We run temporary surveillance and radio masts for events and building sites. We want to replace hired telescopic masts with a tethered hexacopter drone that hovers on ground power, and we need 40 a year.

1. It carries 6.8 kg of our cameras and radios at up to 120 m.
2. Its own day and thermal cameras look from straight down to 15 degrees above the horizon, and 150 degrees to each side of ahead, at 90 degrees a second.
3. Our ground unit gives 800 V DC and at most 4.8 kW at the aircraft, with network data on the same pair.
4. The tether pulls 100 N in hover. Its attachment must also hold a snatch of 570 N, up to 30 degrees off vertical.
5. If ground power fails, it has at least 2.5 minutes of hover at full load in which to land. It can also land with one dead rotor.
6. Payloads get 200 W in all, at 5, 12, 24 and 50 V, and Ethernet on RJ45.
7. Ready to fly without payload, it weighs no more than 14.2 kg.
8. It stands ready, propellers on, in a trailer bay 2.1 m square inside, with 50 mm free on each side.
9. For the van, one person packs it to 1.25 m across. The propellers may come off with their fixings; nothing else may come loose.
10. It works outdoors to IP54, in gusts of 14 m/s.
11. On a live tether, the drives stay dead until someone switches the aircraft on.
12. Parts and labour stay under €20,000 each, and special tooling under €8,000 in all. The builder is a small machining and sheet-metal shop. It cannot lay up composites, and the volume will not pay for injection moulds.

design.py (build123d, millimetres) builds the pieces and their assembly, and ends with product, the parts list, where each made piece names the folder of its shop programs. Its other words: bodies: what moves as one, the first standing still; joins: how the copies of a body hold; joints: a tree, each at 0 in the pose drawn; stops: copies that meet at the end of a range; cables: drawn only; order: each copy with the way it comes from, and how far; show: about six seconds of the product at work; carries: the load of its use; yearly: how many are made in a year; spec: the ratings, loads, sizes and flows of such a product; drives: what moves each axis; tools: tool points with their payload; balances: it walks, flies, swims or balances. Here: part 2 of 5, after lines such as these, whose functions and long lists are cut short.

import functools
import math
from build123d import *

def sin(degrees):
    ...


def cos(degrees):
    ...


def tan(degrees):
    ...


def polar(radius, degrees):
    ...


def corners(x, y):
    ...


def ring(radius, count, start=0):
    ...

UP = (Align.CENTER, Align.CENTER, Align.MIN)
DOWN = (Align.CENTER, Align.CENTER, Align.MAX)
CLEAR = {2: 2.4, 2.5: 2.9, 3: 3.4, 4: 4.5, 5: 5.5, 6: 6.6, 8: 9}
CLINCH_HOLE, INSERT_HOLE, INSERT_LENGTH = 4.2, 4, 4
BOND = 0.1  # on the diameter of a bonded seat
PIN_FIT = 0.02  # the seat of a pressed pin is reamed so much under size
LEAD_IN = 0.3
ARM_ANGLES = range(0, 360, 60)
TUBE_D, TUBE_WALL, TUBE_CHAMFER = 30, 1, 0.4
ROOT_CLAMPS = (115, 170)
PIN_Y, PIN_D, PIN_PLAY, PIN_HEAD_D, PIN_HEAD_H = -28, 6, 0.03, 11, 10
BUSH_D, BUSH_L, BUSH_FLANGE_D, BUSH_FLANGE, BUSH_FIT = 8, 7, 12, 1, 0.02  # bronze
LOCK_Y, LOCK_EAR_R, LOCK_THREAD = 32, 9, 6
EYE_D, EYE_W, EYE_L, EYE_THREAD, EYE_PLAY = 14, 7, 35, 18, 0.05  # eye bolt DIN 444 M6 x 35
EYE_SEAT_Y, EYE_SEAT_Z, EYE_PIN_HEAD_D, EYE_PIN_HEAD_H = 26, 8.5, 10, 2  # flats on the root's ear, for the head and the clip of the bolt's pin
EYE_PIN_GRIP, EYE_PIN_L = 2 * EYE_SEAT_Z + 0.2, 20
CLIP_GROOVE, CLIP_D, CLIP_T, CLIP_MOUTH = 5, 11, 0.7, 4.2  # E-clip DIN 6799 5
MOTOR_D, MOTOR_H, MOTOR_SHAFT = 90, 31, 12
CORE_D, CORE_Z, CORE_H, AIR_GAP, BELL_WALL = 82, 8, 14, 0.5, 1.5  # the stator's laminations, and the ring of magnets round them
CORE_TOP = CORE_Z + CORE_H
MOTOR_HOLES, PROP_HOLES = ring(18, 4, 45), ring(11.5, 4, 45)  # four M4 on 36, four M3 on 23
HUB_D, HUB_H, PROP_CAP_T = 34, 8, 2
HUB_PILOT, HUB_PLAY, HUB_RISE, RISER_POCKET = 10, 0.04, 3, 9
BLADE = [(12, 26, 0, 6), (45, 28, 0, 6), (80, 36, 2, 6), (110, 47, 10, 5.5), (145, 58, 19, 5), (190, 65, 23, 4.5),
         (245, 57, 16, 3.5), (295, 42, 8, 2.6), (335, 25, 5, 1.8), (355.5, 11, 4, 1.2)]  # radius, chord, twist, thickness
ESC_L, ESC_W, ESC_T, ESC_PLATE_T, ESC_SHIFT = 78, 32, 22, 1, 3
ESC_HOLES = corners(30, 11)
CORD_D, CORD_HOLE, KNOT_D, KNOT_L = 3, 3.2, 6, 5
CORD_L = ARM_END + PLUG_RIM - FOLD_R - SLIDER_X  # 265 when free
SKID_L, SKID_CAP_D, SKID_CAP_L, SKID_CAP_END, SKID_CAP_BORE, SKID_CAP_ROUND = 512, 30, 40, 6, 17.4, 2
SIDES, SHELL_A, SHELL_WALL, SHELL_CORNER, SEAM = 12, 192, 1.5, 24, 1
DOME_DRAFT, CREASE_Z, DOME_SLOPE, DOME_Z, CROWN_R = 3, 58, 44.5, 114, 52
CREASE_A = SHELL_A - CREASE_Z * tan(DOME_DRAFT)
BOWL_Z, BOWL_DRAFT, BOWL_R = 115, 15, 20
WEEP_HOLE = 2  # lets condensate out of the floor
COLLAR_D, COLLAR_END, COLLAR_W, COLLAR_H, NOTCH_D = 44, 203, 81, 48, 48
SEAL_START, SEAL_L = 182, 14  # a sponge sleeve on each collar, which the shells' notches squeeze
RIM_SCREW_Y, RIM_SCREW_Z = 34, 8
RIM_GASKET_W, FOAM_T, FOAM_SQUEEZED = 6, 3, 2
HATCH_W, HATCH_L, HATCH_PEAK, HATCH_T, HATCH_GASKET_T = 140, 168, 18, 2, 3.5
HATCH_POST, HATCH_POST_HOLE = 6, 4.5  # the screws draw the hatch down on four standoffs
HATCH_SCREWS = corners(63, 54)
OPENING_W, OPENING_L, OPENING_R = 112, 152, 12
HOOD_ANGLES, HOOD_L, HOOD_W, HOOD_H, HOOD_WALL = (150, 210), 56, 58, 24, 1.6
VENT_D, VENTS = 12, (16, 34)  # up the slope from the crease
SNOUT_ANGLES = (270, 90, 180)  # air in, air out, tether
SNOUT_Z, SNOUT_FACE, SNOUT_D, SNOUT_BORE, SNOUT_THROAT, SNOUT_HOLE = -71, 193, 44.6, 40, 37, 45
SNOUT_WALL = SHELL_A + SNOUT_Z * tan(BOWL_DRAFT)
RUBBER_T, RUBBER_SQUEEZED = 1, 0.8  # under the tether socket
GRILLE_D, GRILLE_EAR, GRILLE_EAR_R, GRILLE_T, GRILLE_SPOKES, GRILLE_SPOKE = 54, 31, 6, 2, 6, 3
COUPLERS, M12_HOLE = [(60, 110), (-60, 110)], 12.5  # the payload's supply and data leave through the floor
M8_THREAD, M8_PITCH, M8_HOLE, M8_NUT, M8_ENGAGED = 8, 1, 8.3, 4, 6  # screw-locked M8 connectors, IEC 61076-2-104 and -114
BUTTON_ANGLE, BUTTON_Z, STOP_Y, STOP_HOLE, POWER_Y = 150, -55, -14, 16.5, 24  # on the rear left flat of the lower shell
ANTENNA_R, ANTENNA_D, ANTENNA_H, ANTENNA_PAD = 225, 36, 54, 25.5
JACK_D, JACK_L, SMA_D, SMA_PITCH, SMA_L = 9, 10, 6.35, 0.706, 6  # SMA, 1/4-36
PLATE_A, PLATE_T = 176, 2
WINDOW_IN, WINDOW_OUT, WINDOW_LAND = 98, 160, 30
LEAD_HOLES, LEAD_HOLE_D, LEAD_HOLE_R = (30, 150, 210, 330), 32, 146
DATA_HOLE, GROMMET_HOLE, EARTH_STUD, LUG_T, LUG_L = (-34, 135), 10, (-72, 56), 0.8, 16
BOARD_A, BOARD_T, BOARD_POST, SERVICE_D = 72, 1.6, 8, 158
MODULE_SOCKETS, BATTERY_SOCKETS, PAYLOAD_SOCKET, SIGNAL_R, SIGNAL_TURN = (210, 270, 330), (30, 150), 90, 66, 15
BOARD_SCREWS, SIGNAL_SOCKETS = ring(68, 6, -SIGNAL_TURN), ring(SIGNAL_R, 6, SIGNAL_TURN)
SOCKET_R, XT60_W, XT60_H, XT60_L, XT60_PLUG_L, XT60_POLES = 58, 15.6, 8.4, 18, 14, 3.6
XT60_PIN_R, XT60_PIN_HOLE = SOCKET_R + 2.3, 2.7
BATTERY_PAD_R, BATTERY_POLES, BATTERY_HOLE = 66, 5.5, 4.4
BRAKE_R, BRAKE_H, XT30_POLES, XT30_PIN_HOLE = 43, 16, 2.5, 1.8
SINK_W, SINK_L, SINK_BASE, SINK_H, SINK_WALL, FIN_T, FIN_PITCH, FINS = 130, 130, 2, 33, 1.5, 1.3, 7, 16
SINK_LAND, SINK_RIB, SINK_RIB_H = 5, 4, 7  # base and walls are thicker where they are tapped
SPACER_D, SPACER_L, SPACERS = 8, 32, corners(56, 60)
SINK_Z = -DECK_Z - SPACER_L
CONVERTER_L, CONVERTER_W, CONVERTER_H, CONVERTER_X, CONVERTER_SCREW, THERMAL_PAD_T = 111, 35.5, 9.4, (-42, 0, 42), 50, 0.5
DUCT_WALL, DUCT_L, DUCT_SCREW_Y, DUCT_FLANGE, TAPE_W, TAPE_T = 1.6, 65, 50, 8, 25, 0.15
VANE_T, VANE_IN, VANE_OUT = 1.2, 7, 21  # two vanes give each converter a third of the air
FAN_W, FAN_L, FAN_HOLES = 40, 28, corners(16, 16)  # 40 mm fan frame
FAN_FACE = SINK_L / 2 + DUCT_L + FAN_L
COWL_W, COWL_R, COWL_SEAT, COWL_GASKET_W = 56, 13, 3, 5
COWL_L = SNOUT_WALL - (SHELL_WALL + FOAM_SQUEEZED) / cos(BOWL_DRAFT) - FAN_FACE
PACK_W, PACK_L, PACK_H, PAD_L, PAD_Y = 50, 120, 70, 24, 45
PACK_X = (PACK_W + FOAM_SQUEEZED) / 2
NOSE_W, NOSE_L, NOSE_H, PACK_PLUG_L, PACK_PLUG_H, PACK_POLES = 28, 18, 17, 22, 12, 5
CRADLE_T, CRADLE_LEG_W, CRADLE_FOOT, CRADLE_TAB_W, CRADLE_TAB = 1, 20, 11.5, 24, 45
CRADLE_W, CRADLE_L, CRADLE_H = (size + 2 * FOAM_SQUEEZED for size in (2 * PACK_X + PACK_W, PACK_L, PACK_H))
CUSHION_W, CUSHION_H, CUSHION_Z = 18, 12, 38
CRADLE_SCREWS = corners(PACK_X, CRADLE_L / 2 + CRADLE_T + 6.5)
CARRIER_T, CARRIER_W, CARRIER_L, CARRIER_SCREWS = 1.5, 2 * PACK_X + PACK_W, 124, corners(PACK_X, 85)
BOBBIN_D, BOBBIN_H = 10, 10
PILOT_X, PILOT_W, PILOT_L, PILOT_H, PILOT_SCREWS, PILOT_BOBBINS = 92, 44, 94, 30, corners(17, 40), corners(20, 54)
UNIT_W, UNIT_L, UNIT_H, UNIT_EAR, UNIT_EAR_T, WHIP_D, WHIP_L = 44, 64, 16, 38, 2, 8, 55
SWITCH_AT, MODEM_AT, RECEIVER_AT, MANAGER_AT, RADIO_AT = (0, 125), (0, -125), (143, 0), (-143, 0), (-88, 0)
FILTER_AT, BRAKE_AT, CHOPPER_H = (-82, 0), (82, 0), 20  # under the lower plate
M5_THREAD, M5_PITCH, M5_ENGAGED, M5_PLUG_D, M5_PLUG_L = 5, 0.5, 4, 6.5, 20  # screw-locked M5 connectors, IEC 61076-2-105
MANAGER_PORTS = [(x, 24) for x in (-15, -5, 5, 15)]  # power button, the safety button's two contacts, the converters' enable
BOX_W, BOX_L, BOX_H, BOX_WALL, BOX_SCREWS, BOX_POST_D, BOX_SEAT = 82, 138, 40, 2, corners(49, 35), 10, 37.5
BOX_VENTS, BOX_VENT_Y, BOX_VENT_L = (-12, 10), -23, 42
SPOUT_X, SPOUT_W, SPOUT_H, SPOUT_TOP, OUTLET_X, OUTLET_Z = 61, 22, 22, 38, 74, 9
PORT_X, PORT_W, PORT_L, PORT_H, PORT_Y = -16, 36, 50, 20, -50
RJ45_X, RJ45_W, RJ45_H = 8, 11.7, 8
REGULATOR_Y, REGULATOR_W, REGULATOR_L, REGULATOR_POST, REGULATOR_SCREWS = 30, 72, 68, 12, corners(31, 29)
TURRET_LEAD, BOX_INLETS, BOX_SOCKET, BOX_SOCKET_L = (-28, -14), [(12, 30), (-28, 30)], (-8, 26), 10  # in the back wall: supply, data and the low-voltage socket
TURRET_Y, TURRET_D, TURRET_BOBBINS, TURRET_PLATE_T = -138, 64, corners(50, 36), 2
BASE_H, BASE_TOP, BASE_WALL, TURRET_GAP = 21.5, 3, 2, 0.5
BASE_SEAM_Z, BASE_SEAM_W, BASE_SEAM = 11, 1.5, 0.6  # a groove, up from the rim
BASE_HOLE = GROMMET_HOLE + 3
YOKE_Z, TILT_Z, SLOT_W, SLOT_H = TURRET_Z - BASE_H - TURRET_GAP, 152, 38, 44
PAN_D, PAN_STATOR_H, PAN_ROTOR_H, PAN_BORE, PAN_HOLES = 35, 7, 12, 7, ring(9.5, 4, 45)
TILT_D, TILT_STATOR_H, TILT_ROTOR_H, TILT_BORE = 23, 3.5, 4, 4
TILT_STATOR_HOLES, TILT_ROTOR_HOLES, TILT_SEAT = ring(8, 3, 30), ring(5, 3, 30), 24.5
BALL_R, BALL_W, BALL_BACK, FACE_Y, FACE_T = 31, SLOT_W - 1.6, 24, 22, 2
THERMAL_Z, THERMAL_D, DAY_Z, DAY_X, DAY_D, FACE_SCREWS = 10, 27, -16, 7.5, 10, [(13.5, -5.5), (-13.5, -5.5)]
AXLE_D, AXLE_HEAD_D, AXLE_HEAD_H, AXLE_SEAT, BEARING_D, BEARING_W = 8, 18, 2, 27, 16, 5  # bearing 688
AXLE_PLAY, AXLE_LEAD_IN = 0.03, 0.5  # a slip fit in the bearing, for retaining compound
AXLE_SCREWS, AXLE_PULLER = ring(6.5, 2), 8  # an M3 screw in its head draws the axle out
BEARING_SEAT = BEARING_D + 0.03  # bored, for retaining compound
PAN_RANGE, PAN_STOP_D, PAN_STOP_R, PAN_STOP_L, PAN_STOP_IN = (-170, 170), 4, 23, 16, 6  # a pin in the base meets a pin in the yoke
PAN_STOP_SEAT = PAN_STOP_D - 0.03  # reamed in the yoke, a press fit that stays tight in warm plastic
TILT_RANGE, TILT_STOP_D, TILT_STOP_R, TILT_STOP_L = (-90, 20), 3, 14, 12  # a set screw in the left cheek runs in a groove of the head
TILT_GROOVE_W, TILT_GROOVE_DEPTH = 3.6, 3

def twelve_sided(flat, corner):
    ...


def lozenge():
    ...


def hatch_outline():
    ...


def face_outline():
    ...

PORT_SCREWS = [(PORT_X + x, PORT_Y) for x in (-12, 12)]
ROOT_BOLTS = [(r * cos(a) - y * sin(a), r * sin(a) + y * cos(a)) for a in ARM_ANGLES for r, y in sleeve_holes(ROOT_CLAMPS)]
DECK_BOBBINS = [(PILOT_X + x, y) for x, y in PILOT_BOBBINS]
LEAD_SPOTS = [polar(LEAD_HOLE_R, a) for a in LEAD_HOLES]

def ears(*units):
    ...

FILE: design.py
UNIT_SCREWS, UNDER_SCREWS = ears(SWITCH_AT, MODEM_AT, RECEIVER_AT, MANAGER_AT, RADIO_AT), ears(FILTER_AT, BRAKE_AT)


def plate_outline():
    with BuildSketch() as outline:
        add(twelve_sided(PLATE_A, 10))
        with PolarLocations(sum(ROOT_CLAMPS) / 2, len(ARM_ANGLES)):
            RectangleRounded(36, 34, 6, mode=Mode.SUBTRACT)
        with Locations(*ROOT_BOLTS):
            Circle(CLEAR[3] / 2, mode=Mode.SUBTRACT)
    return outline.sketch


def make_lower_plate():
    near, far = (r * tan(30) - WINDOW_LAND / cos(30) for r in (WINDOW_IN, WINDOW_OUT))
    with BuildSketch() as window:
        Polygon((WINDOW_IN, -near), (WINDOW_OUT - 10, 6 - far), (WINDOW_OUT, 24 - far), (WINDOW_OUT, far - 24), (WINDOW_OUT - 10, far - 6), (WINDOW_IN, near), align=None)
        fillet(window.vertices(), 8)
    with BuildPart() as part:
        with BuildSketch():
            add(plate_outline())
            with PolarLocations(0, len(ARM_ANGLES), 30):
                add(window.sketch, mode=Mode.SUBTRACT)
            Circle(54, mode=Mode.SUBTRACT)
            for spots, d in ((SPACERS, CLEAR[3]), (BOARD_SCREWS + UNDER_SCREWS, CLINCH_HOLE), ([EARTH_STUD], 4)):
                with Locations(*spots):
                    Circle(d / 2, mode=Mode.SUBTRACT)
        extrude(amount=PLATE_T)
    return part.part


def make_upper_plate():
    """The distribution board and the cooler's screws are reached through its middle."""
    with BuildPart() as part:
        with BuildSketch():
            add(plate_outline())
            Circle(SERVICE_D / 2, mode=Mode.SUBTRACT)
            with Locations(SWITCH_AT, MODEM_AT):
                RectangleRounded(32, 54, 8, mode=Mode.SUBTRACT)
            for spots, d in ((LEAD_SPOTS, LEAD_HOLE_D), ([DATA_HOLE], GROMMET_HOLE), (SPACERS, 10), (DECK_BOBBINS, CLEAR[3]), (CARRIER_SCREWS + UNIT_SCREWS, CLINCH_HOLE)):
                with Locations(*spots):
                    Circle(d / 2, mode=Mode.SUBTRACT)
        extrude(amount=PLATE_T)
    return part.part


def make_equipment_carrier():
    """Bridges the upper plate's middle and carries both batteries under the hatch"""
    with BuildPart() as part:
        with BuildSketch() as outline:
            Rectangle(CARRIER_W, CARRIER_L)
            with Locations(*ring(PACK_X, 2)):
                Rectangle(CRADLE_LEG_W, 2 * CARRIER_SCREWS[0][1] + 12)
            fillet(outline.vertices(), 5)
            with Locations(*ring(PACK_X, 2)):
                RectangleRounded(PACK_W - 14, 2 * PAD_Y - PAD_L - 4, 10, mode=Mode.SUBTRACT)
            for spots, d in ((CARRIER_SCREWS, CLEAR[3]), (CRADLE_SCREWS, CLINCH_HOLE)):
                with Locations(*spots):
                    Circle(d / 2, mode=Mode.SUBTRACT)
        extrude(amount=CARRIER_T)
    return part.part


def make_distribution_board():
    with BuildPart() as part:
        with BuildSketch():
            RegularPolygon(BOARD_A, SIDES, major_radius=False, rotation=180 / SIDES)
            with Locations(*BOARD_SCREWS):
                Circle(3.2 / 2, mode=Mode.SUBTRACT)
            for angles, radius, poles, d in (((*ARM_ANGLES, PAYLOAD_SOCKET, *MODULE_SOCKETS), XT60_PIN_R, XT60_POLES, XT60_PIN_HOLE),
                                             (BATTERY_SOCKETS, BATTERY_PAD_R, BATTERY_POLES, BATTERY_HOLE), ([0], BRAKE_R, XT30_POLES, XT30_PIN_HOLE)):
                with Locations(*[Rot(0, 0, a) * Pos(radius, s * poles) for a in angles for s in (1, -1)]):
                    Circle(d / 2, mode=Mode.SUBTRACT)
        extrude(amount=BOARD_T)
    return part.part


def make_payload_board():
    with BuildPart() as part:
        with BuildSketch():
            Rectangle(REGULATOR_W, REGULATOR_L)
            with Locations(*REGULATOR_SCREWS):
                Circle(3.2 / 2, mode=Mode.SUBTRACT)
        extrude(amount=BOARD_T)
    return part.part


def sink_outline():
    """Across the sink, from the face that carries the converter down to the tips of the fins."""
    edge, inside, rib = SINK_W / 2, SINK_W / 2 - SINK_WALL, SINK_W / 2 - SINK_RIB
    low, high = (SNOUT_Z - SINK_Z + s * SINK_RIB_H / 2 for s in (-1, 1))
    half = [(edge, 0), (edge, -SINK_H), (inside, -SINK_H), (inside, low), (rib, low), (rib, high), (inside, high), (inside, -SINK_LAND)]
    for k in range(FINS // 2):
        x = ((FINS - 1) / 2 - k) * FIN_PITCH
        floor = SINK_LAND if x - FIN_PITCH / 2 in CONVERTER_X else SINK_BASE
        half += [(x + FIN_T / 2, half[-1][1]), (x + FIN_T / 2, -SINK_H), (x - FIN_T / 2, -SINK_H), (x - FIN_T / 2, -floor)]
    return half + [(-x, z) for x, z in half[::-1]]


CONVERTER_SCREWS = [(x, y) for x in CONVERTER_X for y in (-CONVERTER_SCREW, CONVERTER_SCREW)]


def make_heat_sink():
    with BuildPart() as part:
        with BuildSketch(Plane.XZ):
            Polygon(*sink_outline(), align=None)
        extrude(amount=SINK_L / 2, both=True)
        with Locations(*SPACERS, *CONVERTER_SCREWS):
            Hole(3 / 2, SINK_LAND + 1)
        with Locations(*[Location((x, y, SNOUT_Z - SINK_Z), (0, 90, 0)) for x, y in corners(SINK_W / 2 - SINK_RIB / 2, DUCT_SCREW_Y)]):
            Cylinder(3 / 2, SINK_RIB + 1, mode=Mode.SUBTRACT)
    return part.part


def make_sink_spacer():
    with BuildPart() as part:
        Cylinder(SPACER_D / 2, SPACER_L, align=UP)
        chamfer(part.edges().filter_by(GeomType.CIRCLE), LEAD_IN)
        Hole(CLEAR[3] / 2)
    return part.part


def make_duct():
    """A funnel from a fan to the fins, and a sleeve that closes half of the fins from below; it is bedded on the sink in sealant. The fan sits on z = 0."""
    top, bottom = SINK_Z - SNOUT_Z, SINK_Z - SINK_H - SNOUT_Z
    wide, high, middle = SINK_W + 2 * DUCT_WALL, top - bottom + DUCT_WALL, (top + bottom - DUCT_WALL) / 2
    with BuildPart() as part:
        with BuildSketch():
            RectangleRounded(FAN_W + 2, FAN_W + 2, 2)
        extrude(amount=DUCT_FLANGE)
        with BuildSketch(Plane.XY.offset(DUCT_FLANGE)):
            Rectangle(FAN_W, FAN_W)
        with BuildSketch(Plane.XY.offset(DUCT_L)):
            with Locations((0, middle)):
                Rectangle(wide, high)
        loft()
        with Locations((0, middle, DUCT_L)):
            Box(wide, high, SINK_L / 2 - 0.2, align=UP)
        with Locations((0, bottom + SINK_H, DUCT_L)):
            Box(SINK_W, 2 * SINK_H, SINK_L, align=UP, mode=Mode.SUBTRACT)
        with BuildSketch(Plane.XY.offset(DUCT_FLANGE)):
            Rectangle(FAN_W - 4, FAN_W - 4)
        with BuildSketch(Plane.XY.offset(DUCT_L)):
            with Locations((0, (top + bottom) / 2 - DUCT_WALL / 2)):
                Rectangle(SINK_W - 1, SINK_H - DUCT_WALL)
        loft(mode=Mode.SUBTRACT)
        for s in (1, -1):
            for x, y, z, size in ((VANE_IN, 0, DUCT_FLANGE, FAN_W), (VANE_OUT, middle, DUCT_L, high)):
                with BuildSketch(Plane.XY.offset(z)):
                    with Locations((s * x, y)):
                        Rectangle(VANE_T, size - DUCT_WALL)
            loft()
        Cylinder(FAN_W / 2 - 2, DUCT_FLANGE, align=UP, mode=Mode.SUBTRACT)
        with Locations(*ring(VANE_IN, 2)):
            Box(VANE_T, FAN_W - DUCT_WALL, DUCT_FLANGE, align=UP)
        with Locations(*FAN_HOLES):
            Cylinder(INSERT_HOLE / 2, INSERT_LENGTH + 2, align=UP, mode=Mode.SUBTRACT)
        with Locations((0, 0, DUCT_L + SINK_L / 2 - DUCT_SCREW_Y)):
            Cylinder(CLEAR[3] / 2, 2 * wide, rotation=(0, 90, 0), mode=Mode.SUBTRACT)
    return part.part


COWL_FACE = Pos(0, 0, COWL_L) * Rot(BOWL_DRAFT, 0, 0)


def make_fan_cowl():
    """Lies on a fan at z = 0, its top +y. Its face slopes like the lower shell, which slides up against the gasket as on a ramp"""
    with BuildPart() as part:
        with BuildSketch():
            RectangleRounded(COWL_W, COWL_W * cos(BOWL_DRAFT), COWL_R - 1)
        extrude(amount=2 * COWL_L)
        split(bisect_by=Plane(COWL_FACE), keep=Keep.BOTTOM)
        chamfer(part.faces().sort_by(Axis.Z)[-1].edges(), LEAD_IN)
        Hole(SNOUT_THROAT / 2)
        with Locations(*[(x, y, 2 * COWL_L) for x, y in FAN_HOLES]):
            CounterBoreHole(CLEAR[3] / 2, 3, 2 * COWL_L - COWL_SEAT)
    return part.part


CRADLE_ROOF = CRADLE_W - 4 * CRADLE_T - 2, CRADLE_L - 4 * CRADLE_T - 2
CRADLE_WINDOW = NOSE_W + 6, 2 * PAD_Y - PAD_L - 4, 6


def make_battery_cradle():
    """Holds both packs down on their pads, with a tab over each side. After four screws it leaves through the hatch, and the packs follow."""
    y, t = CRADLE_L / 2, CRADLE_T
    with BuildPart() as part:
        with BuildSketch(Plane.XY.offset(CRADLE_H)):
            Rectangle(*CRADLE_ROOF)
        extrude(amount=t)
        for x in (-PACK_X, PACK_X):
            with BuildSketch(Plane.YZ.offset(x)) as hat:
                half = [(y + t + CRADLE_FOOT, 0), (y + t + CRADLE_FOOT, t), (y + t, t), (y + t, CRADLE_H + t)]
                inner = [(-y, 0), (-y, CRADLE_H), (y, CRADLE_H), (y, 0)]
                Polygon(*half, *[(-u, v) for u, v in half[::-1]], *inner, align=None)
                for u, v, r in ((y + t, t, t), (y, CRADLE_H, t), (y, 0, 2 * t), (y + t, CRADLE_H + t, 2 * t)):
                    fillet(hat.vertices().filter_by(lambda p: abs(abs(p.X) - u) + abs(p.Y - v) < 0.01), r)
            extrude(amount=CRADLE_LEG_W / 2, both=True)
        x = CRADLE_W / 2
        with BuildSketch(Plane.XZ) as tabs:
            half = [(x, CRADLE_H), (x, CRADLE_H - CRADLE_TAB), (x + t, CRADLE_H - CRADLE_TAB), (x + t, CRADLE_H + t)]
            Polygon(*half, *[(-u, v) for u, v in half[::-1]], align=None)
            for u, v, r in ((x, CRADLE_H, t), (x + t, CRADLE_H + t, 2 * t)):
                fillet(tabs.vertices().filter_by(lambda p: abs(abs(p.X) - u) + abs(p.Y - v) < 0.01), r)
        extrude(amount=CRADLE_TAB_W / 2, both=True)
        with BuildSketch(Plane.XY.offset(CRADLE_H)):
            with Locations(*ring(PACK_X, 2)):
                RectangleRounded(*CRADLE_WINDOW)
        extrude(amount=t, mode=Mode.SUBTRACT)
        with Locations(*CRADLE_SCREWS):
            Hole(CLEAR[3] / 2)
    return part.part


def make_battery_pad():
    with BuildPart() as part:
        with BuildSketch():
            RectangleRounded(PACK_W - 8, PAD_L, 4)
        extrude(amount=FOAM_T)
    return part.part


def make_battery_cushion():
    """Lines a leg or a tab of the cradle."""
    with BuildPart() as part:
        with BuildSketch():
            RectangleRounded(CUSHION_W, CUSHION_H, 2)
        extrude(amount=FOAM_T)
    return part.part


def make_autopilot_deck():
    with BuildPart() as part:
        with BuildSketch():
            RectangleRounded(*(2 * v + 12 for v in PILOT_BOBBINS[0]), 6)
            RectangleRounded(PILOT_W - 12, PILOT_L - 30, 8, mode=Mode.SUBTRACT)
            with Locations(*PILOT_BOBBINS, *PILOT_SCREWS):
                Circle(CLEAR[3] / 2, mode=Mode.SUBTRACT)
        extrude(amount=PLATE_T)
    return part.part


# ---------------------------------------------------------------- Shells
def blend(flat, z, radius, start, end, steps):
    """Rows (flat, z) along an arc about that centre, between two slopes of the wall."""
    return [(flat + radius * sin(a), z + radius * cos(a)) for a in (start + (end - start) * k / steps for k in range(steps + 1))]


def stack(rows, ruled):
    return Solid.make_loft([(Pos(0, 0, z) * twelve_sided(flat, corner)).wire() for flat, z, corner in rows], ruled)


@functools.cache
def dome_body(wall=0.0, past=0.0):
    """The dome's outside, or the room in it. Its twelve facets melt into a round crown."""
    crown_a = CREASE_A - (DOME_Z - CREASE_Z) / tan(DOME_SLOPE) - CROWN_R * tan(DOME_SLOPE / 2)
    turn, middle = (90 - DOME_DRAFT - DOME_SLOPE) / 2, (90 - DOME_DRAFT + DOME_SLOPE) / 2
    crease = blend(CREASE_A - 6 / cos(turn) * sin(middle), CREASE_Z - 6 / cos(turn) * cos(middle), 6 - wall, 90 - DOME_DRAFT, DOME_SLOPE, 2)
    crown = blend(crown_a, DOME_Z - CROWN_R, CROWN_R - wall, DOME_SLOPE, 0, 4)
    rim = (SHELL_A - wall - (SEAM - past) * tan(DOME_DRAFT), SEAM - past)
    rim, *crease = [(a, z, SHELL_CORNER - wall) for a, z in [rim, *crease]]
    crown = [(a, z, r - wall) for (a, z), r in zip(crown, (SHELL_CORNER, 44, 70, 92, 102))]
    with BuildPart() as part:
        add([stack([rim, crease[0]], True), stack(crease, False), stack([crease[-1], crown[0]], True), stack(crown, False)])
    return part.part


@functools.cache
def bowl_body(wall=0.0, past=0.0):
    """The lower shell's outside, or the room in it, bottom up."""
    floor_a = SHELL_A - BOWL_Z * tan(BOWL_DRAFT) - BOWL_R * tan(45 - BOWL_DRAFT / 2)
    rim = (SHELL_A - wall / cos(BOWL_DRAFT) - (SEAM - past) * tan(BOWL_DRAFT), SEAM - past, SHELL_CORNER - wall)
    edge = [(a, z, SHELL_CORNER - wall) for a, z in blend(floor_a, BOWL_Z - BOWL_R, BOWL_R - wall, 90 - BOWL_DRAFT, 0, 4)]
    with BuildPart() as part:
        add([stack([rim, edge[0]], True), stack(edge, False)])
    return part.part


def on_wall(angle, y, z, draft):
    """A place on a shell's outside, on the flat at that angle, with its z axis out of the wall."""
    return Rot(0, 0, angle) * Pos(SHELL_A - abs(z) * tan(draft), y, z) * Rot(0, 90 - math.copysign(draft, z), 0)


def rim_screws(z, draft, angles=ARM_ANGLES):
    return [on_wall(a, y, z, draft) for a in angles for y in (-RIM_SCREW_Y, RIM_SCREW_Y)]


HOODS = [Rot(0, 0, a) * Pos(CREASE_A, 0, CREASE_Z) * Rot(0, DOME_SLOPE - 90, 0) * Pos(0, 0, 2) for a in HOOD_ANGLES]
VENT_HOLES = [hood * Pos(0, 0, up) * Rot(0, 90, 0) for hood in HOODS for up in VENTS]
NOTCHES = [Rot(0, 0, a) * Pos(SHELL_A, 0, 0) * Rot(0, 90, 0) for a in ARM_ANGLES]
SNOUT_HOLES = [Rot(0, 0, -a) * Pos(SNOUT_WALL, 0, -SNOUT_Z) * Rot(0, 90, 0) for a in SNOUT_ANGLES]
STOP_SEAT, POWER_SEAT = (on_wall(-BUTTON_ANGLE, -y, -BUTTON_Z, BOWL_DRAFT) for y in (STOP_Y, POWER_Y))
BOWL_HOLES = ((NOTCHES, NOTCH_D), (SNOUT_HOLES, SNOUT_HOLE), (rim_screws(RIM_SCREW_Z, BOWL_DRAFT), CLEAR[3]), ([STOP_SEAT], STOP_HOLE),
              ([POWER_SEAT], M12_HOLE), ([Pos(x, -y, BOWL_Z) for x, y in COUPLERS], M8_HOLE), ([Pos(0, 0, BOWL_Z)], WEEP_HOLE))

def make_dome():
    with BuildPart() as part:
        add(dome_body())
        add(dome_body(SHELL_WALL, 1), mode=Mode.SUBTRACT)
        with BuildSketch(Plane.XY.offset(DOME_Z)):
            RectangleRounded(OPENING_W, OPENING_L, OPENING_R)
            with Locations(*HATCH_SCREWS):
                Circle(HATCH_POST_HOLE / 2)
        extrude(amount=2 * SHELL_WALL, both=True, mode=Mode.SUBTRACT)
        for spots, d in ((NOTCHES, NOTCH_D), (VENT_HOLES, VENT_D), (rim_screws(RIM_SCREW_Z, DOME_DRAFT), CLEAR[3])):
            with Locations(*spots):
                Cylinder(d / 2, 20, mode=Mode.SUBTRACT)
    return part.part


def make_lower_shell():
    """Built bottom up, as it lies on its tool."""
    with BuildPart() as part:
        add(bowl_body())
        add(bowl_body(SHELL_WALL, 1), mode=Mode.SUBTRACT)
        for spots, d in BOWL_HOLES:
            with Locations(*spots):
                Cylinder(d / 2, 24, mode=Mode.SUBTRACT)
    return part.part


COLLAR_INSERTS = [spot * Pos(0, 0, -SHELL_WALL) for spot in rim_screws(RIM_SCREW_Z, DOME_DRAFT, [0]) + rim_screws(-RIM_SCREW_Z, BOWL_DRAFT, [0])]


def make_arm_collar():
    """Closes the shells round a stub, and carries their screws."""
    upper, lower = SHELL_A - SHELL_WALL / cos(DOME_DRAFT), SHELL_A - SHELL_WALL / cos(BOWL_DRAFT)
    with BuildPart() as part:
        with BuildSketch(Plane.XZ):
            Polygon((PLATE_A, -COLLAR_H / 2), (lower - COLLAR_H / 2 * tan(BOWL_DRAFT), -COLLAR_H / 2), (lower, 0), (upper, 0),
                    (upper - COLLAR_H / 2 * tan(DOME_DRAFT), COLLAR_H / 2), (PLATE_A, COLLAR_H / 2), align=None)
        extrude(amount=COLLAR_W, both=True)
        with BuildSketch(Plane.YZ.offset(PLATE_A)):
            Circle(COLLAR_H / 2 - 0.5)
            RectangleRounded(COLLAR_W, 2 * RIM_SCREW_Z + 13, 6)
        extrude(amount=COLLAR_END - PLATE_A, mode=Mode.INTERSECT)
        with BuildSketch(Plane.YZ.offset(SEAL_START)):
            Circle(COLLAR_D / 2 + FOAM_T)
        extrude(amount=SEAL_L, mode=Mode.SUBTRACT)
        with BuildSketch(Plane.YZ.offset(PLATE_A)):
            Circle(COLLAR_D / 2)
        extrude(amount=COLLAR_END - PLATE_A)
        fillet(part.edges().group_by(Axis.X)[-1], 3)
        with Locations((PLATE_A, 0, 0)):
            Cylinder(TUBE_D / 2 + 0.2, COLLAR_END, rotation=(0, 90, 0), mode=Mode.SUBTRACT)
        with Locations(*COLLAR_INSERTS):
            Hole(INSERT_HOLE / 2, INSERT_LENGTH + 3)
    return part.part


def make_rim_gasket():
    """Lies in the seam between two collars."""
    with BuildPart() as part:
        with BuildSketch():
            add(twelve_sided(SHELL_A, SHELL_CORNER))
            add(twelve_sided(SHELL_A - RIM_GASKET_W, SHELL_CORNER - RIM_GASKET_W), mode=Mode.SUBTRACT)
            start = COLLAR_W / 2 / sin(30)
            with Locations(polar(start, 30)):
                Polygon((0, 0), polar(2 * SHELL_A, 0), polar(2 * SHELL_A, 60), align=None, mode=Mode.INTERSECT)
        extrude(amount=FOAM_T)
    return part.part


def make_vent_hood():
    """Keeps rain off two vent holes. It lies on x = 0 and opens down the slope, at z = 0."""
    def room(wall):
        sizes = [(HOOD_H - wall, HOOD_W / 2 - wall, HOOD_L - wall, f) for f in (0, 0.25, 0.5, 0.7, 0.85, 0.95, 1)]
        sections = []
        for high, wide, long, f in sizes:
            with BuildSketch(Plane.XY.offset(long * f)) as section:
                full = math.sqrt(1 - 0.92 * f**2.4)
                Ellipse(high * full, wide * full)
            sections.append(section.sketch.wire())
        return Solid.make_loft(sections)

    with BuildPart() as part:
        add(room(0))
        add(room(HOOD_WALL), mode=Mode.SUBTRACT)
        split(bisect_by=Plane.YZ)
    return part.part


def make_snout():
    """Brings a grille or the tether socket upright out of the sloping lower shell, and ends flush inside. Its face is z = 0, its top +y; its bore drains outward."""
    outside, inside = (Plane((0, 0, SNOUT_WALL - SNOUT_FACE + shift), z_dir=(0, -sin(BOWL_DRAFT), cos(BOWL_DRAFT))) for shift in (BOND, -SHELL_WALL / cos(BOWL_DRAFT)))
    length = SNOUT_FACE - FAN_FACE
    with BuildPart() as part:
        extrude(lozenge(), amount=length, dir=(0, 0, -1))
        split(bisect_by=outside)
        Cylinder(SNOUT_D / 2, length, align=DOWN)
        split(bisect_by=inside)
        Cone(SNOUT_THROAT / 2, SNOUT_BORE / 2, length, align=DOWN, mode=Mode.SUBTRACT)
        with Locations(*ring(GRILLE_EAR, 2)):
            Hole(INSERT_HOLE / 2, INSERT_LENGTH + 4)
    return part.part


def make_fan_gasket():
    """Seals a cowl against the lower shell, round the snout"""
    with BuildPart() as part:
        with BuildSketch():
            RectangleRounded(COWL_W, COWL_W, COWL_R)
            RectangleRounded(COWL_W - 2 * COWL_GASKET_W, COWL_W - 2 * COWL_GASKET_W, COWL_R - COWL_GASKET_W, mode=Mode.SUBTRACT)
        extrude(amount=FOAM_T)
    return part.part


def make_socket_gasket():
    """Lies under the tether socket's flange"""
    with BuildPart() as part:
        with BuildSketch():
            add(lozenge())
            Circle(SNOUT_BORE / 2, mode=Mode.SUBTRACT)
            with Locations(*ring(GRILLE_EAR, 2)):
                Circle(CLEAR[3] / 2, mode=Mode.SUBTRACT)
        extrude(amount=RUBBER_T, dir=(0, 0, 1))
    return part.part


def make_grille():
    with BuildSketch() as openings:
        Circle(SNOUT_BORE / 2)
        with PolarLocations(0, GRILLE_SPOKES // 2, angular_range=180):
            Rectangle(GRILLE_D, GRILLE_SPOKE, mode=Mode.SUBTRACT)
        fillet(openings.vertices(), 1)
    with BuildPart() as part:
        with BuildSketch():
            add(lozenge())
            add(openings.sketch, mode=Mode.SUBTRACT)
            with Locations(*ring(GRILLE_EAR, 2)):
                Circle(CLEAR[3] / 2, mode=Mode.SUBTRACT)
        extrude(amount=GRILLE_T, dir=(0, 0, 1))
    return part.part


def hatch_layer(thickness, hole_d, open_middle):
    with BuildPart() as part:
        with BuildSketch():
            add(hatch_outline())
            if open_middle:
                RectangleRounded(OPENING_W, OPENING_L, OPENING_R, mode=Mode.SUBTRACT)
            with Locations(*HATCH_SCREWS):
                Circle(hole_d / 2, mode=Mode.SUBTRACT)
        extrude(amount=thickness)
    return part.part


def make_hatch():
    return hatch_layer(HATCH_T, CLEAR[3], False)


def make_hatch_gasket():
    return hatch_layer(HATCH_GASKET_T, HATCH_POST_HOLE, True)


def make_hatch_frame():
    """Stiffens the opening from inside and carries the hatch's standoffs"""
    return hatch_layer(HATCH_T, CLINCH_HOLE, True)


# ---------------------------------------------------------------- Payload box and camera turret
def make_payload_cover():
    with BuildPart() as part:
        with BuildSketch():
            RectangleRounded(BOX_W, BOX_L, 3)
            with Locations(*[(x - math.copysign(BOX_POST_D / 2, x), y) for x, y in BOX_SCREWS]):
                SlotCenterToCenter(BOX_POST_D, BOX_POST_D)
        extrude(amount=BOX_H)
        with BuildSketch(Plane.XZ):
            Polygon((BOX_W / 2, 0), (SPOUT_X, 0), (SPOUT_X, SPOUT_H), (BOX_W / 2, SPOUT_TOP), align=None)
        extrude(amount=SPOUT_W / 2, both=True)
        with BuildSketch():
            RectangleRounded(BOX_W - 2 * BOX_WALL, BOX_L - 2 * BOX_WALL, 1)
        extrude(amount=BOX_H - BOX_WALL, mode=Mode.SUBTRACT)
        with Locations((SPOUT_X, 0, OUTLET_Z - BOND)):
            Box(SPOUT_X, XT60_W + 4 * BOND, XT60_H + 2 * BOND, align=UP, mode=Mode.SUBTRACT)
        with Locations((PORT_X, -BOX_L / 2)):
            Box(PORT_W + 1, 4 * BOX_WALL, PORT_H + 0.5, align=UP, mode=Mode.SUBTRACT)
        for spots, d in ((BOX_INLETS, M8_HOLE), ([BOX_SOCKET], M12_HOLE)):
            with Locations(*[Location((x, BOX_L / 2, z), (90, 0, 0)) for x, z in spots]):
                Cylinder(d / 2, 4 * BOX_WALL, mode=Mode.SUBTRACT)
        with BuildSketch(Plane.XY.offset(BOX_H)):
            with Locations(*[(x, BOX_VENT_Y) for x in BOX_VENTS]):
                with GridLocations(4.5, 0, 4, 1):
                    SlotOverall(BOX_VENT_L, 2.5, rotation=90)
        extrude(amount=-BOX_WALL, mode=Mode.SUBTRACT)
        with Locations(*[(x, y, BOX_H) for x, y in BOX_SCREWS]):
            CounterBoreHole(CLEAR[3] / 2, 3.1, BOX_H - BOX_SEAT)
    return part.part


def make_turret_plate():
    x, y = TURRET_BOBBINS[0]
    with BuildPart() as part:
        with BuildSketch() as outline:
            Circle(TURRET_D / 2)
            for s in (1, -1):
                SlotCenterToCenter(2 * math.hypot(x, y), BOBBIN_D + 2, rotation=math.degrees(math.atan2(s * y, x)))
            for spots, d in ((TURRET_BOBBINS, CLEAR[3]), (PAN_HOLES, CLEAR[2.5]), ([(0, 0)], GROMMET_HOLE)):
                with Locations(*spots):
                    Circle(d / 2, mode=Mode.SUBTRACT)
        extrude(amount=TURRET_PLATE_T)
    return part.part


def make_turret_base():
    with BuildPart() as part:
        Cylinder(TURRET_D / 2, BASE_H, align=DOWN)
        chamfer(part.edges().group_by(Axis.Z)[0], 0.5)
        with BuildSketch(Plane.XZ):
            with Locations((TURRET_D / 2, BASE_SEAM_Z - BASE_H)):
                Rectangle(2 * BASE_SEAM, BASE_SEAM_W)
        revolve(axis=Axis.Z, mode=Mode.SUBTRACT)
        with Locations((0, 0, -BASE_TOP)):
            Cylinder(TURRET_D / 2 - BASE_WALL, BASE_H, align=DOWN, mode=Mode.SUBTRACT)
        Hole(BASE_HOLE / 2)
        with Locations(*PAN_HOLES):
            Hole(CLEAR[2.5] / 2)
        with Locations((0, -PAN_STOP_R)):
            Hole((PAN_STOP_D - PIN_FIT) / 2)
    return part.part


RIGHT, LEFT = Plane.YZ.location, Rot(0, 0, 180) * Plane.YZ.location
YOKE_H, YOKE_ROOF = YOKE_Z - TILT_Z, 7


def make_yoke():
    """Turns under the pan motor. The origin is on the tilt axis; a groove leads the cable down the right cheek."""
    with BuildPart() as part:
        with BuildSketch(Plane.YZ):
            with BuildLine():
                Polyline((TURRET_D / 2, 0), (TURRET_D / 2, YOKE_H), (0, YOKE_H), (0, -TURRET_D / 2))
                RadiusArc((TURRET_D / 2, 0), (0, -TURRET_D / 2), TURRET_D / 2)
            make_face()
        revolve(axis=Axis.Z)
        with Locations((0, 0, SLOT_H)):
            Box(SLOT_W, 2 * TURRET_D, 2 * TURRET_D, align=DOWN, mode=Mode.SUBTRACT)
        with Locations((0, 0, SLOT_H + 8)):
            Box(SLOT_W / 2 + 6.5, 5, SLOT_H + 11, align=(Align.MIN, Align.CENTER, Align.MAX), mode=Mode.SUBTRACT)
        Hole(PAN_BORE / 2)
        with Locations(*[Location((x, y, SLOT_H), (180, 0, 0)) for x, y in PAN_HOLES]):
            CounterBoreHole(CLEAR[2.5] / 2, 2.8, YOKE_H - SLOT_H - YOKE_ROOF)
        with Locations(*[RIGHT * Pos(y, z, TURRET_D / 2) for y, z in TILT_STATOR_HOLES]):
            CounterBoreHole(CLEAR[2] / 2, 2.2, TURRET_D / 2 - TILT_SEAT, TURRET_D / 2)
        with Locations(LEFT * Pos(0, 0, TURRET_D / 2)):
            CounterBoreHole(AXLE_D / 2 + 0.15, AXLE_HEAD_D / 2 + 0.3, TURRET_D / 2 - AXLE_SEAT, TURRET_D / 2)
        with Locations(*[LEFT * Pos(y, z, AXLE_SEAT) for y, z in AXLE_SCREWS]):
            Hole(1.7 / 2, 6)
        with Locations(LEFT * Pos(0, TILT_STOP_R, TURRET_D / 2)):
            CounterBoreHole(CLEAR[TILT_STOP_D] / 2, INSERT_HOLE / 2 + 0.5, TURRET_D / 2 - AXLE_SEAT, TURRET_D / 2)
            Hole(INSERT_HOLE / 2, TURRET_D / 2 - AXLE_SEAT + INSERT_LENGTH + 1)
        with Locations((0, PAN_STOP_R, YOKE_H)):
            Hole(PAN_STOP_SEAT / 2, PAN_STOP_IN + 2)
    return part.part


TILT_FLOOR = SLOT_W / 2 - TILT_STATOR_H - TILT_ROTOR_H
HEAD_WALL, HEAD_ROOM = 2, 26
LENS_ROOM, DAY_SLOT, LENS_DEPTH, FACE_TAPPED = 2, (30, 13), 8, 6.5
HEAD_POCKETS, HEAD_POCKET_R = [(47, 1.5, 15), (38, 0, HEAD_ROOM - 4)], 7.5  # height, middle and floor of the room behind the lenses
HEAD_SKIN, SIDE_POCKET_R, SIDE_CORNER = 1.2, 24, 2.3  # a pocket behind each cheek of the yoke lightens the head
SIDE_FLOOR = TILT_FLOOR - HEAD_WALL + HEAD_SKIN
HEAD_BUSH_D, HEAD_BUSH_L = 5, 3  # keeps the leads off the edge of their hole, behind the tilt motor
DAY_CAMERAS = [(DAY_X, DAY_Z), (-DAY_X, DAY_Z)]


def tilt_groove(width):
    play = math.degrees((TILT_GROOVE_W - TILT_STOP_D) / 2 / TILT_STOP_R)
    with BuildSketch() as outline:
        with BuildLine(mode=Mode.PRIVATE) as groove:
            CenterArc((0, 0), TILT_STOP_R, 90 + TILT_RANGE[0] + play, TILT_RANGE[1] - TILT_RANGE[0] - 2 * play)
        SlotArc(groove.edge(), width)
    return outline.sketch


def side_pocket(seat, grooved=False):
    """Leaves a skin toward the lenses and the back, and round the seat and the stop's groove."""
    inset = HEAD_SKIN + SIDE_CORNER
    front, back = LENS_DEPTH - FACE_Y + inset, BALL_BACK - inset
    with BuildSketch() as outline:
        Circle(SIDE_POCKET_R - SIDE_CORNER)
        with Locations(((front + back) / 2, 0)):
            Rectangle(back - front, 2 * BALL_R, mode=Mode.INTERSECT)
        Circle(seat / 2 + inset, mode=Mode.SUBTRACT)
        if grooved:
            add(tilt_groove(TILT_GROOVE_W + 2 * inset), mode=Mode.SUBTRACT)
        offset(amount=SIDE_CORNER)
    return outline.sketch


def make_camera_head():
    """A ball with flat sides and a snout toward -y. The tilt motor lies in its right side, a bearing in its left.
    It is the heat sink of the cameras, and of the controller, which is bonded to its back wall with thermal adhesive."""
    with BuildPart() as part:
        Sphere(BALL_R, rotation=(0, 90, 0))
        Box(BALL_W, 2 * BALL_R, 2 * BALL_R + 2, mode=Mode.INTERSECT)
        extrude(Plane.XZ * face_outline(), amount=FACE_Y, dir=(0, -1, 0))
        with Locations((0, (BALL_BACK - FACE_Y) / 2)):
            Box(2 * BALL_R, BALL_BACK + FACE_Y, 3 * BALL_R, mode=Mode.INTERSECT)
        with BuildSketch(Plane.XZ.offset(FACE_Y)):
            with Locations((0, THERMAL_Z)):
                Circle(THERMAL_D / 2 + LENS_ROOM)
            with Locations((0, DAY_Z)):
                SlotOverall(*DAY_SLOT)
        extrude(amount=-LENS_DEPTH, mode=Mode.SUBTRACT)
        for height, middle, floor in HEAD_POCKETS:
            with BuildSketch(Plane.XZ.offset(FACE_Y)):
                with Locations((0, middle)):
                    RectangleRounded(2 * (TILT_FLOOR - HEAD_WALL), height, HEAD_POCKET_R)
            extrude(amount=-FACE_Y - floor, mode=Mode.SUBTRACT)
        with Locations(RIGHT * Pos(0, 0, BALL_W / 2)):
            CounterBoreHole((HEAD_BUSH_D + BOND) / 2, TILT_D / 2 + 0.5, BALL_W / 2 - TILT_FLOOR, BALL_W / 2)
            with Locations(*TILT_ROTOR_HOLES):
                Hole(CLEAR[2] / 2, BALL_W / 2)
        with Locations(LEFT * Pos(0, 0, BALL_W / 2)):
            CounterBoreHole(BEARING_D / 2 - 1, BEARING_SEAT / 2, BEARING_W, BALL_W / 2)
        extrude(Plane.YZ.offset(-BALL_W / 2) * tilt_groove(TILT_GROOVE_W), amount=TILT_GROOVE_DEPTH, dir=(1, 0, 0), mode=Mode.SUBTRACT)
        for side, pocket in ((1, side_pocket(TILT_D + 1)), (-1, side_pocket(BEARING_D, grooved=True))):
            extrude(Plane.YZ.offset(side * SIDE_FLOOR) * pocket, amount=BALL_W, dir=(side, 0, 0), mode=Mode.SUBTRACT)
        with Locations(*[Location((x, -FACE_Y, z), (90, 0, 0)) for x, z in FACE_SCREWS]):
            Hole(2 / 2, FACE_TAPPED)
    return part.part


def make_camera_face():
    with BuildPart() as part:
        with BuildSketch():
            add(face_outline())
            for spots, d in (([(0, THERMAL_Z)], THERMAL_D + 0.2), (DAY_CAMERAS, DAY_D + 0.2), (FACE_SCREWS, CLEAR[2])):
                with Locations(*spots):
                    Circle(d / 2, mode=Mode.SUBTRACT)
        extrude(amount=FACE_T)
    return part.part


AXLE_L = AXLE_SEAT - BALL_W / 2 + BEARING_W


def make_tilt_axle():
    """Slides into its bearing by hand, so no force passes the balls, the head or the tilt motor. A removable retaining compound fills the play."""
    with BuildPart() as part:
        Cylinder(AXLE_HEAD_D / 2, AXLE_HEAD_H, align=UP)
        Cylinder((AXLE_D - AXLE_PLAY) / 2, AXLE_L, align=DOWN)
        chamfer(part.edges().group_by(Axis.Z)[0], AXLE_LEAD_IN)
        chamfer(part.edges().group_by(Axis.Z)[-1], LEAD_IN)
        with Locations((0, 0, AXLE_HEAD_H)):
            Hole(3 / 2, AXLE_PULLER)
        with Locations(*AXLE_SCREWS):
            Hole(CLEAR[2] / 2)
    return part.part


# ---------------------------------------------------------------- Bought parts
def bush(outside, bore, length):
    with BuildPart() as part:
        Cylinder(outside / 2, length, align=UP)
        Hole(bore / 2)
    return part.part


def cap_screw(d, length):
    """ISO 4762"""
    head, key = {2: (3.8, 1.5), 2.5: (4.5, 2), 3: (5.5, 2.5), 4: (7, 3), 5: (8.5, 4)}[d]
    with BuildPart() as part:
        Cylinder(head / 2, d, align=UP)
        Cylinder(d / 2, length, align=DOWN)
        with BuildSketch(Plane.XY.offset(d)):
            RegularPolygon(key / 2, 6, major_radius=False)
        extrude(amount=-0.55 * d, mode=Mode.SUBTRACT)
    return part.part


def button_screw(d, length):
    """ISO 7380"""
    head, high = 1.9 * d, 0.55 * d
    with BuildPart() as part:
        with BuildSketch(Plane.XZ):
            with BuildLine():
                Polyline((0.4 * d, high), (0, high), (0, -length), (d / 2, -length), (d / 2, 0), (head / 2, 0), (head / 2, 0.08 * d))
                RadiusArc((0.4 * d, high), (head / 2, 0.08 * d), d)
            make_face()
        revolve(axis=Axis.Z)
        with BuildSketch(Plane.XY.offset(high)):
            RegularPolygon(0.32 * d, 6, major_radius=False)
        extrude(amount=-0.35 * d, mode=Mode.SUBTRACT)
    return part.part


def tapping_screw(d, length):
    with BuildPart() as part:
        Cylinder(0.95 * d, 0.83 * d, align=UP)
        fillet(part.edges().group_by(Axis.Z)[-1], 0.35 * d)
        Cylinder(d / 2, length - 0.8 * d, align=DOWN)
        with Locations((0, 0, -length)):
            Cone(0.1 * d, d / 2, 0.8 * d, align=UP)
    return part.part


def nut(d, flats, high, collar=0):
    with BuildPart() as part:
        with BuildSketch():
            RegularPolygon(flats / 2, 6, major_radius=False)
        extrude(amount=high)
        Cylinder(0.47 * flats, high + collar, align=UP)
        Hole(d / 2)
    return part.part


def make_clinch_nut():
    with BuildPart() as part:
        Cylinder(6.3 / 2, 1.5, align=UP)
        Cylinder(CLINCH_HOLE / 2, 0.9, align=DOWN)
        Hole(3 / 2)
    return part.part


def make_insert():
    with BuildPart() as part:
        Cylinder(INSERT_HOLE / 2, INSERT_LENGTH, align=DOWN)
        Hole(3 / 2)
    return part.part


def dowel_pin(d, length):
    """ISO 2338"""
    with BuildPart() as part:
        Cylinder(d / 2, length, align=UP)
        chamfer(part.edges().filter_by(GeomType.CIRCLE), d / 10)
    return part.part


def make_fold_bush():
    with BuildPart() as part:
        Cylinder(BUSH_FLANGE_D / 2, BUSH_FLANGE, align=UP)
        Cylinder((BUSH_D + BUSH_FIT) / 2, BUSH_L, align=DOWN)
        Hole(PIN_D / 2)
    return part.part


def make_lock_pin():
    """Its head lies on the root's ear, and a clip under the ear keeps it in."""
    with BuildPart() as part:
        Cylinder(EYE_PIN_HEAD_D / 2, EYE_PIN_HEAD_H, align=UP)
        Cylinder((LOCK_THREAD - PIN_PLAY) / 2, EYE_PIN_L, align=DOWN)
        chamfer(part.edges().group_by(Axis.Z)[0] + part.edges().group_by(Axis.Z)[-1], 0.5)
        with BuildSketch(Plane.XY.offset(-EYE_PIN_GRIP)):
            Circle(LOCK_THREAD / 2)
            Circle(CLIP_GROOVE / 2, mode=Mode.SUBTRACT)
        extrude(amount=-CLIP_T - 0.05, mode=Mode.SUBTRACT)
    return part.part


def make_lock_clip():
    """DIN 6799, open toward +x"""
    with BuildPart() as part:
        with BuildSketch():
            Circle(CLIP_D / 2)
            Circle(CLIP_GROOVE / 2, mode=Mode.SUBTRACT)
            Rectangle(CLIP_D, CLIP_MOUTH, align=(Align.MIN, Align.CENTER), mode=Mode.SUBTRACT)
        extrude(amount=CLIP_T)
    return part.part


def make_return_cord():
    """As it is stretched in an open arm, with a knot at each end."""
    with BuildPart() as part:
        for z, align in ((0, DOWN), (CORD_L, UP)):
            with Locations((0, 0, z)):
                Cylinder(KNOT_D / 2, KNOT_L, align=align)
        fillet(part.edges().filter_by(GeomType.CIRCLE), 1)
        Cylinder(CORD_D / 2, CORD_L, align=UP)
    return part.part


def make_lock_bolt():
    """DIN 444 B. Its eye is about z, and its shank runs along x."""
    with BuildPart() as part:
        Sphere(EYE_D / 2)
        Box(2 * EYE_D, 2 * EYE_D, EYE_W, mode=Mode.INTERSECT)
        with BuildSketch(Plane.YZ):
            Circle(LOCK_THREAD / 2)
        extrude(amount=EYE_L)
        Hole((LOCK_THREAD + EYE_PLAY) / 2)
    return part.part


WING_SCREW_L = 30


def make_wing_screw():
    """DIN 316"""
    with BuildPart() as part:
        Cone(4, 3.5, 4.5, align=UP)
        Cylinder(4 / 2, WING_SCREW_L, align=DOWN)
        with BuildSketch(Plane.XZ) as wings:
            Polygon((-3, 1), (3, 1), (13, 6), (11, 12), (5, 11), (2, 4), (-2, 4), (-5, 11), (-11, 12), (-13, 6), align=None)
            fillet(wings.vertices().filter_by(lambda v: v.Y > 5), 2.5)
        extrude(amount=1.2, both=True)
    return part.part


def make_motor_stator():
    """Base, bearing tube and wound core of 36 slots."""
    r, low, top, web = CORE_D / 2, CORE_Z, CORE_TOP, CORE_Z + CORE_H / 2
    with BuildPart() as part:
        with BuildSketch(Plane.XZ):
            Polygon((10.5, 0), (42, 0), (42, 2), (23, 3), (23, 7), (14, 7), (14, web - 2), (26, web - 2), (26, low - 2), (r - 2.5, low - 2), (r - 2.5, low), (r, low), (r, top),
                    (r - 2.5, top), (r - 2.5, top + 2), (26, top + 2), (26, web + 2), (14, web + 2), (14, top - 1), (10.5, top - 1), align=None)
        revolve(axis=Axis.Z)
        with Locations((0, 0, low - 3)):
            with PolarLocations(r - 5, 36):
                Box(14, 1.5, CORE_H + 6, align=UP, mode=Mode.SUBTRACT)
        with Locations((-MOTOR_D / 2 + 5, 0)):
            Box(6, 14, 4, align=UP)
        with Locations(*MOTOR_HOLES):
            Cylinder(4 / 2, 6.5, align=UP, mode=Mode.SUBTRACT)
    return part.part


def make_motor_bell():
    """Bell with 42 magnets, shaft and the propeller's pilot."""
    r, pilot, top, roof = MOTOR_D / 2, (HUB_PILOT - HUB_PLAY) / 2, CORE_TOP, MOTOR_H - 4
    with BuildPart() as part:
        with BuildSketch(Plane.XZ):
            Polygon((0, 1), (MOTOR_SHAFT / 2, 1), (MOTOR_SHAFT / 2, top - 1), (7, top - 1), (7, top + 0.5), (17, top + 0.5), (19, roof), (r - BELL_WALL, roof), (r - BELL_WALL, 4.5), (r, 4.5),
                    (r, MOTOR_H - 1.5), (r - 1.5, MOTOR_H), (r - 5, MOTOR_H), (r - 6, MOTOR_H - 1), (HUB_D / 2 + 1, MOTOR_H - 1), (HUB_D / 2, MOTOR_H),
                    (pilot, MOTOR_H), (pilot, MOTOR_H + HUB_RISE), (0, MOTOR_H + HUB_RISE), align=None)
        revolve(axis=Axis.Z)
        with Locations((0, 0, CORE_Z)):
            with PolarLocations(CORE_D / 2 + AIR_GAP + 1.5, 42):
                Box(3, 4.6, CORE_H, align=UP)
        with Locations(*[(x, y, MOTOR_H) for x, y in PROP_HOLES]):
            Hole(3 / 2, 7)
    return part.part


def make_clockwise_propeller():
    back = [(-0.5, 0), (-0.42, 0.38), (-0.2, 0.6), (0.15, 0.48), (0.5, 0)]
    belly = [(-0.5, 0), (-0.42, -0.28), (-0.2, -0.4), (0.15, -0.3), (0.5, 0)]
    sections = []
    for radius, chord, twist, thick in BLADE:
        place = Plane.YZ.offset(radius).location * Pos(0, HUB_H / 2) * Rot(0, 0, -twist)
        sides = [[(place * Pos(u * chord, v * thick)).position for u, v in side] for side in (back, belly)]
        sections.append(Wire([Edge.make_spline(side, parameters=[0, 0.15, 0.4, 0.7, 1]) for side in sides]))
    blade = Solid.make_loft(sections)
    with BuildPart() as part:
        Cylinder(HUB_D / 2, HUB_H, align=UP)
        with PolarLocations(0, 2):
            add(blade)
        Hole(HUB_PILOT / 2)
        with Locations(*PROP_HOLES):
            Hole(3.2 / 2)
    return part.part


def make_counter_propeller():
    # Three propellers are of the other hand, which the aircraft needs to hold its heading
    with BuildPart() as part:
        add(mirror(make_clockwise_propeller(), Plane.XZ, mode=Mode.PRIVATE))
    return part.part


def make_speed_controller():
    with BuildPart() as part:
        Box(ESC_L, ESC_W, ESC_T, align=UP)
        chamfer(part.edges().filter_by(Axis.X), 1)
        with Locations((-11, 0, ESC_T)):
            with GridLocations(4.5, 0, 8, 1):
                Box(2.5, ESC_W, 4, align=DOWN, mode=Mode.SUBTRACT)
        with Locations(*ESC_HOLES):
            Cylinder(3 / 2, 6, align=UP, mode=Mode.SUBTRACT)
    return part.part


BULLET_L, BULLET_PITCH, PLUG_GRIP = 14, 8, 0.02


def bullet_plug(poles):
    with BuildPart() as part:
        with BuildSketch(Plane.YZ):
            with GridLocations(BULLET_PITCH, 0, poles, 1):
                Circle(3.6)
            Rectangle((poles - 1) * BULLET_PITCH, 4)
        extrude(amount=BULLET_L)
    return part.part


def xt60_outline(less=0.0):
    w, h = XT60_W / 2 - less, XT60_H - less
    with BuildSketch() as outline:
        Polygon((-w, less), (w - 2.5, less), (w, less + 2.5), (w, h - 2.5), (w - 2.5, h), (-w, h), align=None)
    return Plane.YZ * outline.sketch


def make_power_socket():
    with BuildPart() as part:
        extrude(xt60_outline(), amount=XT60_L)
        extrude(Pos(XT60_L - 7, 0) * xt60_outline(1), amount=7, mode=Mode.SUBTRACT)
    return part.part


def make_power_plug():
    with BuildPart() as part:
        extrude(xt60_outline(), amount=XT60_PLUG_L)
        extrude(xt60_outline(1 - PLUG_GRIP), amount=-7)
    return part.part


def block(width, length, height, corner, holes=()):
    """A cased unit, with tapped M3 holes from below."""
    with BuildPart() as part:
        Box(width, length, height, align=UP)
        fillet(part.edges().filter_by(Axis.Z), corner)
        if holes:
            with Locations(*holes):
                Cylinder(3 / 2, 6, align=UP, mode=Mode.SUBTRACT)
    return part.part


def flanged_unit(height=UNIT_H):
    with BuildPart() as part:
        add(block(UNIT_W, UNIT_L, height, 3))
        with BuildSketch():
            SlotCenterToCenter(2 * UNIT_EAR, 12, rotation=90)
        extrude(amount=UNIT_EAR_T)
        with Locations(*ears((0, 0))):
            Hole(CLEAR[3] / 2)
    return part.part


def make_battery_manager():
    with BuildPart() as part:
        add(flanged_unit())
        with Locations(*[(x, y, UNIT_H) for x, y in MANAGER_PORTS]):
            Cylinder(M5_THREAD / 2, M5_ENGAGED, align=UP)
    return part.part


def make_backup_radio():
    with BuildPart() as part:
        add(flanged_unit())
        with Locations((0, -UNIT_L / 4, UNIT_H)):
            Cylinder(WHIP_D / 2, WHIP_L, align=UP)
    return part.part


def make_autopilot():
    with BuildPart() as part:
        add(block(PILOT_W, PILOT_L, PILOT_H - 14, 4, PILOT_SCREWS))
        with Locations((0, 0, PILOT_H)):
            Box(38, 38, 14, align=DOWN)
    return part.part


def make_payload_switch():
    """Two RJ45 sockets face forward."""
    with BuildPart() as part:
        add(block(PORT_W, PORT_L, PORT_H, 1, [(x - PORT_X, 0) for x, y in PORT_SCREWS]))
        with Locations((-RJ45_X, -PORT_L / 2, PORT_H / 2), (RJ45_X, -PORT_L / 2, PORT_H / 2)):
            Box(RJ45_W, 28, RJ45_H, mode=Mode.SUBTRACT)
    return part.part


def make_port_plug():
    """Keeps rain out of an RJ45 socket that has no lead in it."""
    with BuildPart() as part:
        Box(RJ45_W + 2.3, RJ45_H + 3, 2, align=UP)
        Box(RJ45_W + 2 * PLUG_GRIP, RJ45_H + 2 * PLUG_GRIP, 10, align=DOWN)
    return part.part


def converter_layer(height):
    """A converter module, or the thermal pad under it."""
    with BuildPart() as part:
        add(block(CONVERTER_W, CONVERTER_L, height, 2))
        with Locations(*ring(CONVERTER_SCREW, 2, 90)):
            Hole(CLEAR[3] / 2)
    return part.part


def make_seam_tape():
    """Round the floor and the sides of the two ducts, where their sleeves meet."""
    wide, high = SINK_W + 2 * DUCT_WALL, SINK_H + DUCT_WALL
    with BuildPart() as part:
        Box(wide + 2 * TAPE_T, TAPE_W, high + TAPE_T, align=DOWN)
        Box(wide, TAPE_W, high, align=DOWN, mode=Mode.SUBTRACT)
    return part.part


def make_fan():
    """Draws in at z = 0 and blows along +z."""
    with BuildPart() as part:
        add(block(FAN_W, FAN_W, FAN_L, 2))
        Hole(FAN_W / 2 - 1.5)
        with Locations((0, 0, FAN_L / 2)):
            Cylinder(10, FAN_L - 2)
            with PolarLocations(14, 5):
                Box(10, 1.2, 20, rotation=(35, 0, 0))
        with Locations(*FAN_HOLES):
            Hole(CLEAR[3] / 2)
    return part.part


PACK_PLUG = Pos(0, 0, PACK_H + NOSE_H - PACK_PLUG_H / 2 - 1) * Rot(-90, 0, 0)  # z points to the rear


def make_battery():
    """Its socket stands on top and faces the rear."""
    with BuildPart() as part:
        Box(PACK_W, PACK_L, PACK_H, align=UP)
        fillet(part.edges(), 3)
        with Locations((0, -NOSE_L / 2, PACK_H)):
            Box(NOSE_W, NOSE_L, NOSE_H, align=UP)
        with Locations(PACK_PLUG):
            Box(NOSE_W - 8, PACK_PLUG_H - 4, 8, align=DOWN, mode=Mode.SUBTRACT)
    return part.part


def make_battery_plug():
    with BuildPart() as part:
        add(block(NOSE_W - 4, PACK_PLUG_H, PACK_PLUG_L, 3))
        Box(NOSE_W - 8 + 2 * PLUG_GRIP, PACK_PLUG_H - 4 + 2 * PLUG_GRIP, 8, align=DOWN)
    return part.part


def make_bobbin():
    with BuildPart() as part:
        Cylinder(BOBBIN_D / 2, BOBBIN_H, align=UP)
        Hole(3 / 2, 4.6)
        with Locations((0, 0, BOBBIN_H)):
            Hole(3 / 2, 4.6)
    return part.part

def make_antenna():
    with BuildPart() as part:
        Cylinder(ANTENNA_D / 2, ANTENNA_H, align=UP)
        fillet(part.edges().group_by(Axis.Z)[-1], 3)
        Cylinder(SMA_D / 2, SMA_L + 1, align=UP, mode=Mode.SUBTRACT)
    return part.part


def make_antenna_jack():
    with BuildPart() as part:
        Cylinder(JACK_D / 2, JACK_L, align=DOWN)
        Cylinder(SMA_D / 2, SMA_L, align=UP)
    return part.part


def make_skid_cap():
    """Round on top, with a flat sole toward -y."""
    with BuildPart() as part:
        with BuildSketch() as section:
            Circle(SKID_CAP_D / 2)
            Rectangle(SKID_CAP_D, SKID_CAP_D / 2, align=(Align.CENTER, Align.MAX))
            fillet(section.vertices().group_by(Axis.Y)[0], SKID_CAP_ROUND + 1)
        extrude(amount=-SKID_CAP_L)
        fillet(part.edges().filter_by(Plane.XY), SKID_CAP_ROUND)
        with Locations((0, 0, -SKID_CAP_END)):
            Cylinder(SKID_CAP_BORE / 2, SKID_CAP_L, align=DOWN, mode=Mode.SUBTRACT)
    return part.part


TETHER_SOCKET_L, TETHER_PLUG_D, TETHER_PLUG_L, PLUG_NOSE = 30, 24, 14, 5


def make_tether_socket():
    with BuildPart() as part:
        extrude(lozenge(), amount=GRILLE_T, dir=(0, 0, 1))
        Cylinder(16, TETHER_SOCKET_L, align=DOWN)
        with BuildSketch(Plane.XY.offset(GRILLE_T)):
            Circle(14)
            Circle(9, mode=Mode.SUBTRACT)
            with Locations(*ring(4.5, 3, 90)):
                Circle(1.2)
        extrude(amount=-16, mode=Mode.SUBTRACT)
        with Locations(*ring(GRILLE_EAR, 2)):
            Hole(CLEAR[3] / 2)
        add(Pos(0, 0, -TETHER_SOCKET_L) * keyed_nose(TETHER_PLUG_D), mode=Mode.SUBTRACT)
    return part.part


def keyed_nose(d, grip=0.0):
    """The part of a round plug that goes into its socket, with a flat."""
    with BuildPart() as part:
        Cylinder(0.4 * d + grip, PLUG_NOSE, align=UP)
        split(bisect_by=Plane.YZ.offset(0.3 * d + grip), keep=Keep.BOTTOM)
    return part.part


def round_plug(d, length):
    with BuildPart() as part:
        Cylinder(d / 2, length, align=DOWN)
        add(keyed_nose(d, PLUG_GRIP))
    return part.part
